**Single-use 96-well PCR plate, 0.1 ml**

**Who and why**
- Diagnostic and research labs amplify DNA in 96 samples at once, by hand or robot, and throw the plate away after one run.
- Cheap product; 2,000,000 a year.

**Samples**
- 5 to 80 µl a well; a 100 µl fill stays at least 3 mm below the seal.
- A 25 µl sample follows the block with a time constant under 4 s.
- Faint fluorescence is read from above; lose little of it.
- Free of DNase, RNase and human DNA.

**Must fit**
- ANSI/SLAS outline, 127.76 x 85.48 mm, ±0.25; wells at 9 mm pitch, A1 14.38 and 11.24 mm from the edges.
- Cycler block, 115 x 78 mm, its top 12 mm above the pocket floors. Pockets: 17° included, 6.0 mm across at 11.5 ± 0.2 mm above the floor. The surround stands 8 mm above the floors.
- Heated lid pad, 115 x 78 mm.
- Adhesive film, or cap strips with plugs 5.6 mm across and 2.5 mm long.
- Eight handler fingers, 4 mm wide, reaching in 3 mm at 12 to 14 mm above the pocket floors: 39.5 mm either side of centre on the long sides, 32.3 mm on the short.

**Loads and environment**
- Lid 300 N; one cap 20 N; 1 bar in a closed well at 95 °C.
- 2,000 g in a carrier that supports the wells.
- Lifts from the block with under 50 N after a run.
- -20 to 120 °C; autoclave at 121 °C, empty; ethanol wipes.

**Limits**
- Height 18.5 mm; mass 18 g.
- Cannot be loaded the wrong way round unnoticed.
- Own code on the row H side, at least 45 x 5 mm.

**Maker**
- A plastics moulder. Tools open in one straight line, and feed marks can be trimmed only on outside faces.

# The design

**What loads a well, and what loads the deck**

Heights below are from the well tips.

- Lid: 300 N / 96 = 3.1 N a well.
- Spin: about 15.4 g of plate and 96 x 80 µl of sample weigh 23.1 g. At 2,000 g that is about 453 N, or 4.7 N a well.
- Cap: 20 N on one well. This is the worst load on a single well.
- Pressure: 1 bar pushes a cap up with 2.4 N.

The block or carrier holds up the wells, so neither the lid nor a cap needs to bend the deck. The deck itself is bent by the spin, when its edge and outer wall hang beyond the last row of wells, and by the pull that frees a stuck plate from the block.

**How far down the sides should go**

| Question | Option | Result |
|---|---|---|
| Sides | Full skirt down to the tips | Lands on the surround, 8 mm above the pocket floors |
| | Flat deck, no skirt | Too limp, and no face for a code |
| | **Half skirt, ending 9.1 mm above the tips** | Clears the surround by at least 1.4 mm |
| Construction | Hard frame with wells moulded into it | Flatter when hot, but a second material and a second shot in a cheap throwaway |
| | **One moulding** | One shot, no joint to leak |
| Seal face | Flat deck | 300 N over some 5,800 mm² gives 0.05 MPa |
| | **Raised rings** | 300 N over 615 mm² gives 0.49 MPa |
| Well | 0.2 ml type, about 21 mm tall | Over the 18.5 mm limit |
| | **Short cone, 15.4 mm to the ring** | Fits |

One wall, 7.3 mm high and 1.2 mm thick, forms the half skirt below the deck and a rim above it. Its second moment is 1.2 x 7.3³ / 12 = 39 mm⁴ a side between the slots, against 7 mm⁴ for the whole width of a 1 mm deck. The underside has no ribs; any deeper than 2.2 mm could meet the block's top.

**A thin cone that seats before its tip**

The outside copies the pocket: 17° included and 6.0 mm across at 11 mm. The cone therefore stops the plate with its tip 0.3 to 0.7 mm off the pocket floor, and the heated faces touch. Above 11 mm the neck stays inside the line of the cone, so it cannot seat first.

The wall settles the speed. A 25 µl sample wets 36.7 mm², but 10.4 mm² of that is the round floor, which hangs clear of the pocket and gets little heat. The other 26.3 mm² widen to 28 mm² halfway through the wall. Through 0.2 mm of polypropylene at 0.2 W/mK these pass 0.028 W/K; the sample holds 0.105 J/K, so the time constant is about 3.75 s for the wall alone. A 0.25 mm wall would give about 4.4 s, over the 4 s allowed, and 0.38 mm about 5.6 s. The 0.25 s left has to cover the joint to the block and the sample's own lag, and is likely too little: still water of 1.57 mm mean radius, at a diffusivity of 0.15 mm²/s, lags by 1.57² / (8 x 0.15) = 2.05 s. That makes about 5.8 s before the joint, and a thinner cone alone can't mend it: 0.1 mm would still give about 4.5 s. Unless heating tests show that currents in the sample bring it under 4 s, the buyer must be asked for a longer time. Moulding trials have to settle whether a cone of 0.2 mm fills. The wall runs on round the tip and reaches 0.3 mm at the floor.

The 20 N cap load is easily borne. Even if it all ran to the lower end of a 0.2 mm cone, 1.8 mm² would carry it at 11 MPa, against roughly 30 MPa yield at room temperature. One bar gives a hoop stress of 0.1 x 2.7 / 0.2 = 1.35 MPa.

**A mouth for caps and a ring for film**

The mouth narrows from 5.5 to 5.4 mm over 4.6 mm. A 5.6 mm plug is thus at least 0.1 mm tight, and the slight taper lets the mould pin out. A rounded lead-in opens to 6.5 mm and catches a plug up to 0.45 mm off centre.

Each ring stands 0.5 mm above the deck, with a flat top from 6.5 to 7.1 mm. The valleys between rings keep liquid from creeping to the next well. The rim stands 1.0 mm above the rings to guide the film, and its opening of about 125 x 83 mm clears the lid pad.

**Deck thickness**

At 2,000 g the short side's wall and deck edge overhang the end wells by about 10 mm. That bends a 1.0 mm deck to about 15 MPa; 0.7 mm would see about 27 MPa, close to yield. A 1.5 mm deck adds about 3 g and breaks the 18 g limit. It stays at 1.0 mm, which also feeds melt from thick to thin.

**Slots without sliding tools**

The fingers need eight windows under the deck. Each slot is 4.6 mm wide at its foot, starts at 11.1 mm and runs out through the top of the rim. It cuts 1.4 mm deep at the foot, past the wall's inner face, and deeper towards the top. A blade from above can therefore pass the deck's edge and shut against the lower half of the mould. This leaves a window 2.8 mm high for a 2 mm finger, with no slide. The price is a wall only 2.0 mm high below each slot.

A land about 0.05 mm high surrounds each slot on the long sides. It is flush at the skirt's lower edge, so it adds nothing to the footprint.

The corner at A1 is cut by 5.5 mm; the others have a 3 mm radius. A keyed tray then shows a reversed plate. An open block takes the plate either way round, and there the cut corner alone is easily overlooked. Row letters and column numbers, about 3 mm high, therefore stand on the deck's border, and on their heads in a reversed plate. They are raised 0.3 mm, which keeps them 0.2 mm below the film.

**Materials and making**

| Piece | Count | Material | Process | What it asks of the shape |
|---|---|---|---|---|
| Plate | 1 | Medical polypropylene, white | Injection moulding | Draft: 1° on walls, 3° on the slot shut-offs; 1.6% shrinkage |
| Label | 1 | Polypropylene film, self-adhesive | Bought, kiss-cut on a roll | Flat wall; 1.2 mm corners that resist lifting |

Polypropylene bears 121 °C and ethanol; polystyrene softens near 100 °C. White pigment sends light back up the well. At a 9 s cycle, one cavity needs 2,000,000 x 9 / 3,600 = 5,000 press hours a year.

The mould parts at the skirt's lower edge. Its upper half carries the bore pins, the slot blades and the engraved lettering; the lower half forms the cones and the inside of the skirt. Gates under the deck would shorten the flow, but they can't be trimmed there. Four edge gates on the long walls, between label and slots, take their place. Melt then runs about 11.1 mm down each thin cone and round its tip, or 56 wall thicknesses, so every tip gets a vent pin. Twelve 3 mm ejectors push on the deck's border, clear of rings and bores.

The label is 50 x 5.5 mm and 0.1 mm thick, with an acrylic adhesive made for polyolefins. Being polypropylene too, it grows with the plate when hot.

**From press to bag**

1. Mould in a clean room without release agent, shear off the gate tabs at take-out and cool the plate flat.
2. Inspect by camera and leak-test every well.
3. Print the label, press it on the row H wall and scan it.
4. Stack and bag; sterilise where ordered.

**Check against the brief**

| Target | Verdict |
|---|---|
| Cheap, 2,000,000 a year | Volume met on one cavity at a 9 s cycle; cost not costed |
| 5 to 80 µl; 100 µl at least 3 mm below seal | Met: 100 µl stands 6.2 mm below the ring |
| Time constant under 4 s | Likely missed: about 3.75 s worked for the wall alone, and 5.8 s with the lag of a still sample, before the joint to the block; open until heating tests or the buyer settle it |
| Fluorescence | White wells; to be tested |
| DNase, RNase, human DNA | To be tested by batch |
| Outline ±0.25 mm | Met as drawn: 127.76 x 85.57 mm over the label. Gate stubs must be trimmed to 0.1 mm; two opposite make 85.68 mm, only 0.05 mm inside the limit, which 0.06 percentage points less shrinkage would use up. The gates need recesses in the wall, which aren't in the model yet; moulded size to be tested |
| Pitch and A1 position | Met as drawn; shrinkage to be tested |
| Block, surround and lid pad | Met as drawn: at least 0.3 mm under the tips, 1.4 mm over the surround and 2.2 mm over the block; the 125 x 83 mm opening takes the 115 x 78 mm pad |
| Film and caps | Caps fit, at least 0.1 mm tight; film seal to be tested |
| Handler fingers | Met for fit as drawn, with only 0.2 mm to spare above or below at the ends of the pocket tolerance; lifting strength to be tested |
| Lid 300 N, cap 20 N | Met with the wells in a block or rack: lid 3.1 N / 1.8 mm² = 1.7 MPa, against roughly 8 MPa yield when hot; cap 11 MPa, against 30 MPa cold; creep under the hot lid and the mouth's stretch round a plug to be tested |
| 1 bar | Wall met at 1.35 MPa, against the same 8 MPa; film and the caps' hold to be tested |
| 2,000 g | To be tested: about 15 MPa along the short side, but the corners overhang further |
| Lift under 50 N | To be tested: 43 N at a friction of 0.2 |
| -20 to 120 °C, autoclave, ethanol | Material suits 121 °C and ethanol; flatness after heating and brittleness at -20 °C to be tested |
| Height 18.5 mm | Met: 16.4 mm |
| Mass 18 g | Met: about 15.4 g (17.0 cm³ x 0.905 g/cm³) |
| Wrong way round | Missed in an open block, where a reversed plate still seats and swaps samples: the cut corner and the lettering, which then stands on its head, are just marks to look for, and whether users notice has to be tested. Met in a keyed tray, where a reversed plate rides high |
| Code 45 x 5 mm | Met: 50 x 5.5 mm |

The weak spots follow from these choices:

- **Sticking.** The block fixes an 8.5° half angle, just under the friction angle. Lifting takes 300 x (0.2 - 0.1495) / (0.2 + 0.1495) = 43 N, and a friction of 0.21 would already break the target. By hand, one end should come up first. If friction measured after a hot run is higher, the cycler needs a push-off, which the buyer would have to agree to.
- **Film.** Pressure lifts film with 3.3 N a well across the 6.5 mm lead-in, and the lid returns 3.1 N. The adhesive must hold the rest.
- **Standing.** Without a rack the plate rests on its well tips, and it has no flange for a nest.
- **Reversal.** Nothing stops a reversed plate from seating in an open block; only the lettering and the cut corner give it away. This stays open: the buyer has yet to be asked for a stop beside the block that only the cut corner clears, or a scan of the row H side before each run.

design.py (build123d, millimetres) builds the pieces and their assembly, and ends with product, the parts list, where each made piece names the folder of its shop programs. Its other words: bodies: what moves as one, the first standing still; joins: how the copies of a body hold; order: each copy with the way it comes from, and how far; carries: the load of its use; yearly: how many are made in a year; spec: the ratings, loads, sizes and flows of such a product.

FILE: design.py
"""96-well semi-skirted PCR plate, 0.1 ml: one polypropylene moulding and a barcode label."""
from math import cos, radians, sin, tan

from build123d import *


# Frame; heights are from the well tips
LENGTH, WIDTH = 127.76, 85.48  # ANSI/SLAS 1 footprint, at the skirt's lower edge
CORNER_R = 3
KEY_CUT, KEY_R = 5.5, 2  # cut corner at A1
SKIRT_Z, DECK_Z, RIM_Z = 9.1, 14.9, 16.4
WALL, DECK = 1.2, 1.0
RIM_INSET = 1.3  # footprint to the rim's inner face
EDGE_R, ROOT_R = 0.5, 0.25
DRAFT, SHUT_OFF_DRAFT = 1, 3
EJECTORS = [(17.5, 39), (56.5, 37.5), (59.5, 17)]  # marks round the deck, the same in each quarter
EJECTOR_D, EJECTOR_DEPTH = 3, 0.05
LETTER_SIZE, LETTER_T = 4, 0.3  # font size; raised from the deck, but lower than the rings
LETTER_X, NUMBER_Y = -56, 38  # row letters beside column 1, column numbers behind row A

# Handler slots, two a side
SLOT_X, SLOT_Y, SLOT_Z = 39.5, 32.3, 11.1
SLOT_W, SLOT_DEPTH, SLOT_R, SHOULDER_R = 4.6, 1.4, 0.6, 1.2
LAND_W, LAND_DRAFT = 8.4, 0.5  # land round the slots of the long sides: flush at the footprint, it rises out of the wall

# Wells
COLUMNS, ROWS, PITCH = 12, 8, 9  # ANSI/SLAS 4
RING_Z, RING_D, RING_TOP_D = 15.4, 7.6, 7.1  # film is stuck or welded to this ring; its flank has no blends
MOUTH_D, THROAT_D = 5.5, 5.4  # takes 8-cap strips; the throat gives the mouth its draft
LIP, LIP_R = 0.5, 1  # rounded lead-in for caps and tips
CONE, CONE_D, CONE_H = 17, 6, 11  # the standard PCR tube's cone, which bears in a block's pocket before the tip
WELL_WALL, FLOOR = 0.2, 0.3  # the thin wall runs on round the tip
NECK_D, FLARE_H = 6.3, 0.5  # above the cone the wall thickens and flares into the deck

# Barcode label
LABEL_L, LABEL_H, LABEL_R, LABEL_Z = 50, 5.5, 1.2, 12.3
LABEL_T = 0.1  # film and adhesive

UNDER_Z = DECK_Z - DECK
WELL_DEPTH = RING_Z - FLOOR
HALF_CONE = radians(CONE / 2)
WELLS = GridLocations(PITCH, PITCH, COLUMNS, ROWS).locations
FRONT = Plane((0, -WIDTH / 2, SKIRT_Z), x_dir=(1, 0, 0), z_dir=(0, -1, tan(radians(DRAFT))))
ON_EDGE = (Align.CENTER, Align.MIN)


def outline(inset=0):
    """The footprint with its cut corner, drawn in by inset."""
    a1 = (-LENGTH / 2, WIDTH / 2)
    with BuildSketch() as plan:
        Rectangle(LENGTH, WIDTH)
        fillet(plan.vertices().sort_by_distance(a1)[1:], CORNER_R)
        chamfer(plan.vertices().sort_by_distance(a1)[0], KEY_CUT)
        fillet(plan.vertices().sort_by_distance(a1)[:2], KEY_R)
        if inset:
            offset(amount=-inset)
    return plan.sketch


def underside():
    """The open room inside the skirt."""
    with BuildPart() as room:  # without ribs, so that it clears the block
        with BuildSketch(Plane.XY.offset(SKIRT_Z)):
            add(outline(WALL))
        extrude(amount=UNDER_Z - SKIRT_Z, taper=DRAFT)
        fillet(room.edges().group_by(Axis.Z)[-1], ROOT_R)
    return room.part


def slot_section():
    """A slot seen from outside, with heights from the skirt's lower edge."""
    with BuildSketch() as section:
        with Locations((0, SLOT_Z - SKIRT_Z)):
            Trapezoid(SLOT_W, RIM_Z - SLOT_Z, 90 + DRAFT, align=ON_EDGE)
        with Locations((0, RIM_Z - SKIRT_Z)):
            Rectangle(2 * SLOT_W, 1, align=ON_EDGE)
        levels = section.vertices().group_by(Axis.Y)
        fillet(levels[1].sort_by(Axis.X)[1:3], SHOULDER_R)
        fillet(levels[0], SLOT_R)
    return section.sketch


def slots():
    """Open to the top, so that the mould's halves shut on each other in the windows under the deck."""
    with BuildPart() as blade:
        with BuildSketch(Plane.XZ):
            add(slot_section())
        extrude(amount=2 * WALL, both=True)
        split(bisect_by=Plane((0, SLOT_DEPTH, SLOT_Z - SKIRT_Z), z_dir=(0, -1, tan(radians(SHUT_OFF_DRAFT)))))
    sides = [(0, SLOT_X, WIDTH), (90, SLOT_Y, LENGTH), (180, SLOT_X, WIDTH), (270, SLOT_Y, LENGTH)]
    return [Rot(Z=turn) * Pos(x, -across / 2, SKIRT_Z) * blade.part for turn, along, across in sides for x in (-along, along)]


def lands():
    """Thin wedges on the long walls, round the slots."""
    with BuildPart() as wedges:
        with BuildSketch(FRONT):
            with Locations((-SLOT_X, 0), (SLOT_X, 0)):
                Trapezoid(LAND_W, RIM_Z - SKIRT_Z - SHOULDER_R, 90 - SHUT_OFF_DRAFT, align=ON_EDGE)
                add(offset(slot_section(), SLOT_R, mode=Mode.PRIVATE), mode=Mode.SUBTRACT)
        extrude(amount=WALL)
        split(bisect_by=Plane(FRONT.origin, z_dir=(0, 1, -tan(radians(LAND_DRAFT)))))
        mirror(about=Plane.XZ)
    return wedges.part


def frame():
    """Deck, half skirt and rim, with the slots, their lands and the ejector marks."""
    with BuildPart() as body:
        with BuildSketch(Plane.XY.offset(SKIRT_Z)):
            add(outline())
        extrude(amount=RIM_Z - SKIRT_Z, taper=DRAFT)
        add(underside(), mode=Mode.SUBTRACT)
        with BuildSketch(Plane.XY.offset(DECK_Z)):
            add(outline(RIM_INSET))
        extrude(amount=RIM_Z - DECK_Z, taper=-DRAFT, mode=Mode.SUBTRACT)
        add(slots(), mode=Mode.SUBTRACT)
        fillet(body.edges().group_by(Axis.Z)[-1], EDGE_R)  # runs on down the slots
        fillet(body.edges().filter_by_position(Axis.Z, DECK_Z - 0.01, DECK_Z + 0.01), ROOT_R)
        add(lands())
        with BuildSketch(Plane.XY.offset(DECK_Z)):
            for x, y in EJECTORS:
                with GridLocations(2 * x, 2 * y, 2, 2):
                    Circle(EJECTOR_D / 2)
        extrude(amount=-EJECTOR_DEPTH, mode=Mode.SUBTRACT)
    return body.part


def round_end(z, wall=0):
    """The arc from the axis at height z that runs tangent into the cone, or into a cone wall inside it."""
    radius = (CONE_D / 2 * cos(HALF_CONE) - (CONE_H - z) * sin(HALF_CONE) - wall) / (1 - sin(HALF_CONE))
    return RadiusArc((0, z), (radius * cos(HALF_CONE), z + radius * (1 - sin(HALF_CONE))), -radius)


def well():
    """The outside of one well: round tip, cone, neck and sealing ring."""
    with BuildPart() as body:
        with BuildSketch(Plane.XZ):
            with BuildLine():
                tip = round_end(0)
                Polyline(tip @ 1, (CONE_D / 2, CONE_H), (NECK_D / 2, UNDER_Z - FLARE_H), (NECK_D / 2 + ROOT_R, UNDER_Z),
                         (RING_D / 2, DECK_Z), (RING_TOP_D / 2, RING_Z), (0, RING_Z), tip @ 0)
            make_face()
        revolve(axis=Axis.Z)
    return body.part


def bore():
    """The inside of one well: round floor, cone, nearly straight mouth and its lead-in."""
    throat_z = CONE_H - ((CONE_D - THROAT_D) / 2 - WELL_WALL / cos(HALF_CONE)) / tan(HALF_CONE)
    with BuildPart() as body:
        with BuildSketch(Plane.XZ):
            with BuildLine():
                floor = round_end(FLOOR, WELL_WALL)
                lip = RadiusArc((MOUTH_D / 2, RING_Z - LIP), (MOUTH_D / 2 + LIP, RING_Z), LIP_R)
                Polyline(floor @ 1, (THROAT_D / 2, throat_z), lip @ 0)
                Polyline(lip @ 1, (0, RING_Z), floor @ 0)
            make_face()
        revolve(axis=Axis.Z)
    return body.part


def lettering():
    """Row letters and column numbers, upright with row H in front; they start inside the deck."""
    marks = [(chr(ord("A") + row), LETTER_X, ((ROWS - 1) / 2 - row) * PITCH) for row in range(ROWS)]
    marks += [(str(column + 1), (column - (COLUMNS - 1) / 2) * PITCH, NUMBER_Y) for column in range(COLUMNS)]
    with BuildPart() as raised:
        with BuildSketch(Plane.XY.offset(DECK_Z - LETTER_T)):
            for mark, x, y in marks:
                with Locations((x, y)):
                    Text(mark, LETTER_SIZE, align=(Align.CENTER, Align.CENTER))
        extrude(amount=2 * LETTER_T)
    return raised.part


def make_plate():
    with BuildPart() as plate:
        add(frame())
        with Locations(WELLS):
            add(well())
            add(bore(), mode=Mode.SUBTRACT)
        add(lettering())
    return plate.part


def make_label():
    """Self-adhesive polypropylene film, which grows with the plate when hot."""
    with BuildPart() as label:
        with BuildSketch():
            RectangleRounded(LABEL_L, LABEL_H, LABEL_R)
        extrude(amount=LABEL_T)
    return label.part


if __name__ == "__main__":
    plate, label = make_plate(), make_label()
    assembly = Compound(children=[
        Location() * plate,  # Plate-1
        FRONT.location * Pos(0, LABEL_Z - SKIRT_Z) * label,  # Label-1
    ])

GRIP = [0, -WIDTH / 2, LABEL_Z]  # middle of the front wall
H1 = [-(COLUMNS - 1) * PITCH / 2, -(ROWS - 1) * PITCH / 2, RING_Z]  # mouth of the front left well
GRAMS = 15.4
WEIGHT = round(GRAMS * 9.81e-3, 2)
LID_FORCE = 300  # N from the cycler's lid, shared by 96 rings, each over its own cone in the block
FRICTION = 0.2  # PP in the block's pockets
RELEASE = round(LID_FORCE * (FRICTION - tan(HALF_CONE)) / (FRICTION + tan(HALF_CONE)))  # N to free all cones at once


def act(name, mate, by, curve, source="worked", **where):
    """One thing that a user does with the plate and another piece of ware; curve is mm against N."""
    return {"act": name, "mate": mate, "from": curve[0][0], "to": curve[-1][0], "by": by, "curve": curve, "source": source, **where}


product = {
    "name": "96-well semi-skirted PCR plate, 0.1 ml",
    "yearly": 2000000,
    "pieces": {
        "Plate": {"folder": "plate", "material": "PP medical", "finish": "white plastic"},
        "Label": {"bought": "barcode label 50 x 5.5, autoclavable PP film, self-adhesive, kiss-cut on a liner roll", "material": "PP", "finish": "white plastic"},
    },
    "bodies": {"plate": ["Plate-1", "Label-1"]},
    "joins": [["Label-1", "Plate-1", "glue"]],  # the label's own pressure-sensitive acrylic, a grade for polyolefins
    "order": [{"put": ["Plate-1"]}, {"put": ["Label-1"], "from": [0, -1, 0], "travel": 10}],
    "carries": [{"on": ["Plate-1"], "newtons": LID_FORCE}],
    "spec": {
        "size": [LENGTH, WIDTH, RIM_Z],
        "grams": GRAMS,
        "mates": [["Plate-1", "SBS plate"], ["Plate-1", "wells 96"], ["Plate-1", "pitch 9"]],  # SBS in footprint only: a half skirt has no flange, and goes into a nest on a rack
        "wetted": ["Plate-1"],
        "meets": ["water", "ethanol", "autoclave"],
        "range_c": [-20, 121],
        "rcf": 2000,  # in a carrier that supports the cones
        "bar": 1,  # in a sealed well at 95 C
        "acts": [
            act("lift", "bench", ["weight"], [[0, 0], [1, WEIGHT], [20, WEIGHT]], grip="Plate-1", at=GRIP),
            act("set down in rack", "96-hole PCR rack", ["weight"], [[0, -WEIGHT], [9, -WEIGHT], [10, 0]], grip="Plate-1", at=GRIP, hold="bench"),
            act("pipette into well", "tip 200", ["tip touching the well's floor"],
                [[0, 0], [WELL_DEPTH - 0.2, 0], [WELL_DEPTH, 0.5]], "usual values", at=H1, hold="Plate-1"),
            act("press film on", "sealing film", ["adhesive", "paddle sliding over the rings"],
                [[0, 0], [5, 20], [110, 20], [115, 0]], "usual values", at=H1, hold="Plate-1"),
            act("strip cap", "8-cap strip", ["the cap's plug, 0.1 tight in the mouth"],
                [[0, 0], [0.5, 18], [2.3, 12], [2.5, 20]], "usual values", at=H1, hold="Plate-1"),  # one cap at a time
            act("plate grip", "robot gripper", ["long walls, backed by the deck"],
                [[0, 0], [0.8, 0], [1, 10]], "usual values", grip="Plate-1", at=GRIP),
            act("seat in block", "cycler block", ["weight", "the cones wedging in the block's pockets"],
                [[0, -WEIGHT], [9, -WEIGHT], [9.5, 1], [10, 4]], "usual values", grip="Plate-1", at=GRIP, hold="bench"),
            act("heated lid clamp", "cycler lid", ["the lid's springs, through rings and cones into the block"],
                [[0, 0], [0.2, 50], [1, LID_FORCE]], "usual values", at=[0, 0, RING_Z], hold="bench"),
            act("lift out of block", "cycler block", ["weight", "the cones, wedged in by the lid"],
                [[0, 0], [0.3, RELEASE], [1, WEIGHT], [10, WEIGHT]], grip="Plate-1", at=GRIP, hold="bench"),  # hooked under the skirt or in the slots
            act("seal peel", "sealing film", ["adhesive"],
                [[0, 0], [5, 12], [15, 8], [110, 8], [115, 0]], "usual values", at=H1, hold="Plate-1"),
        ],
    },
}
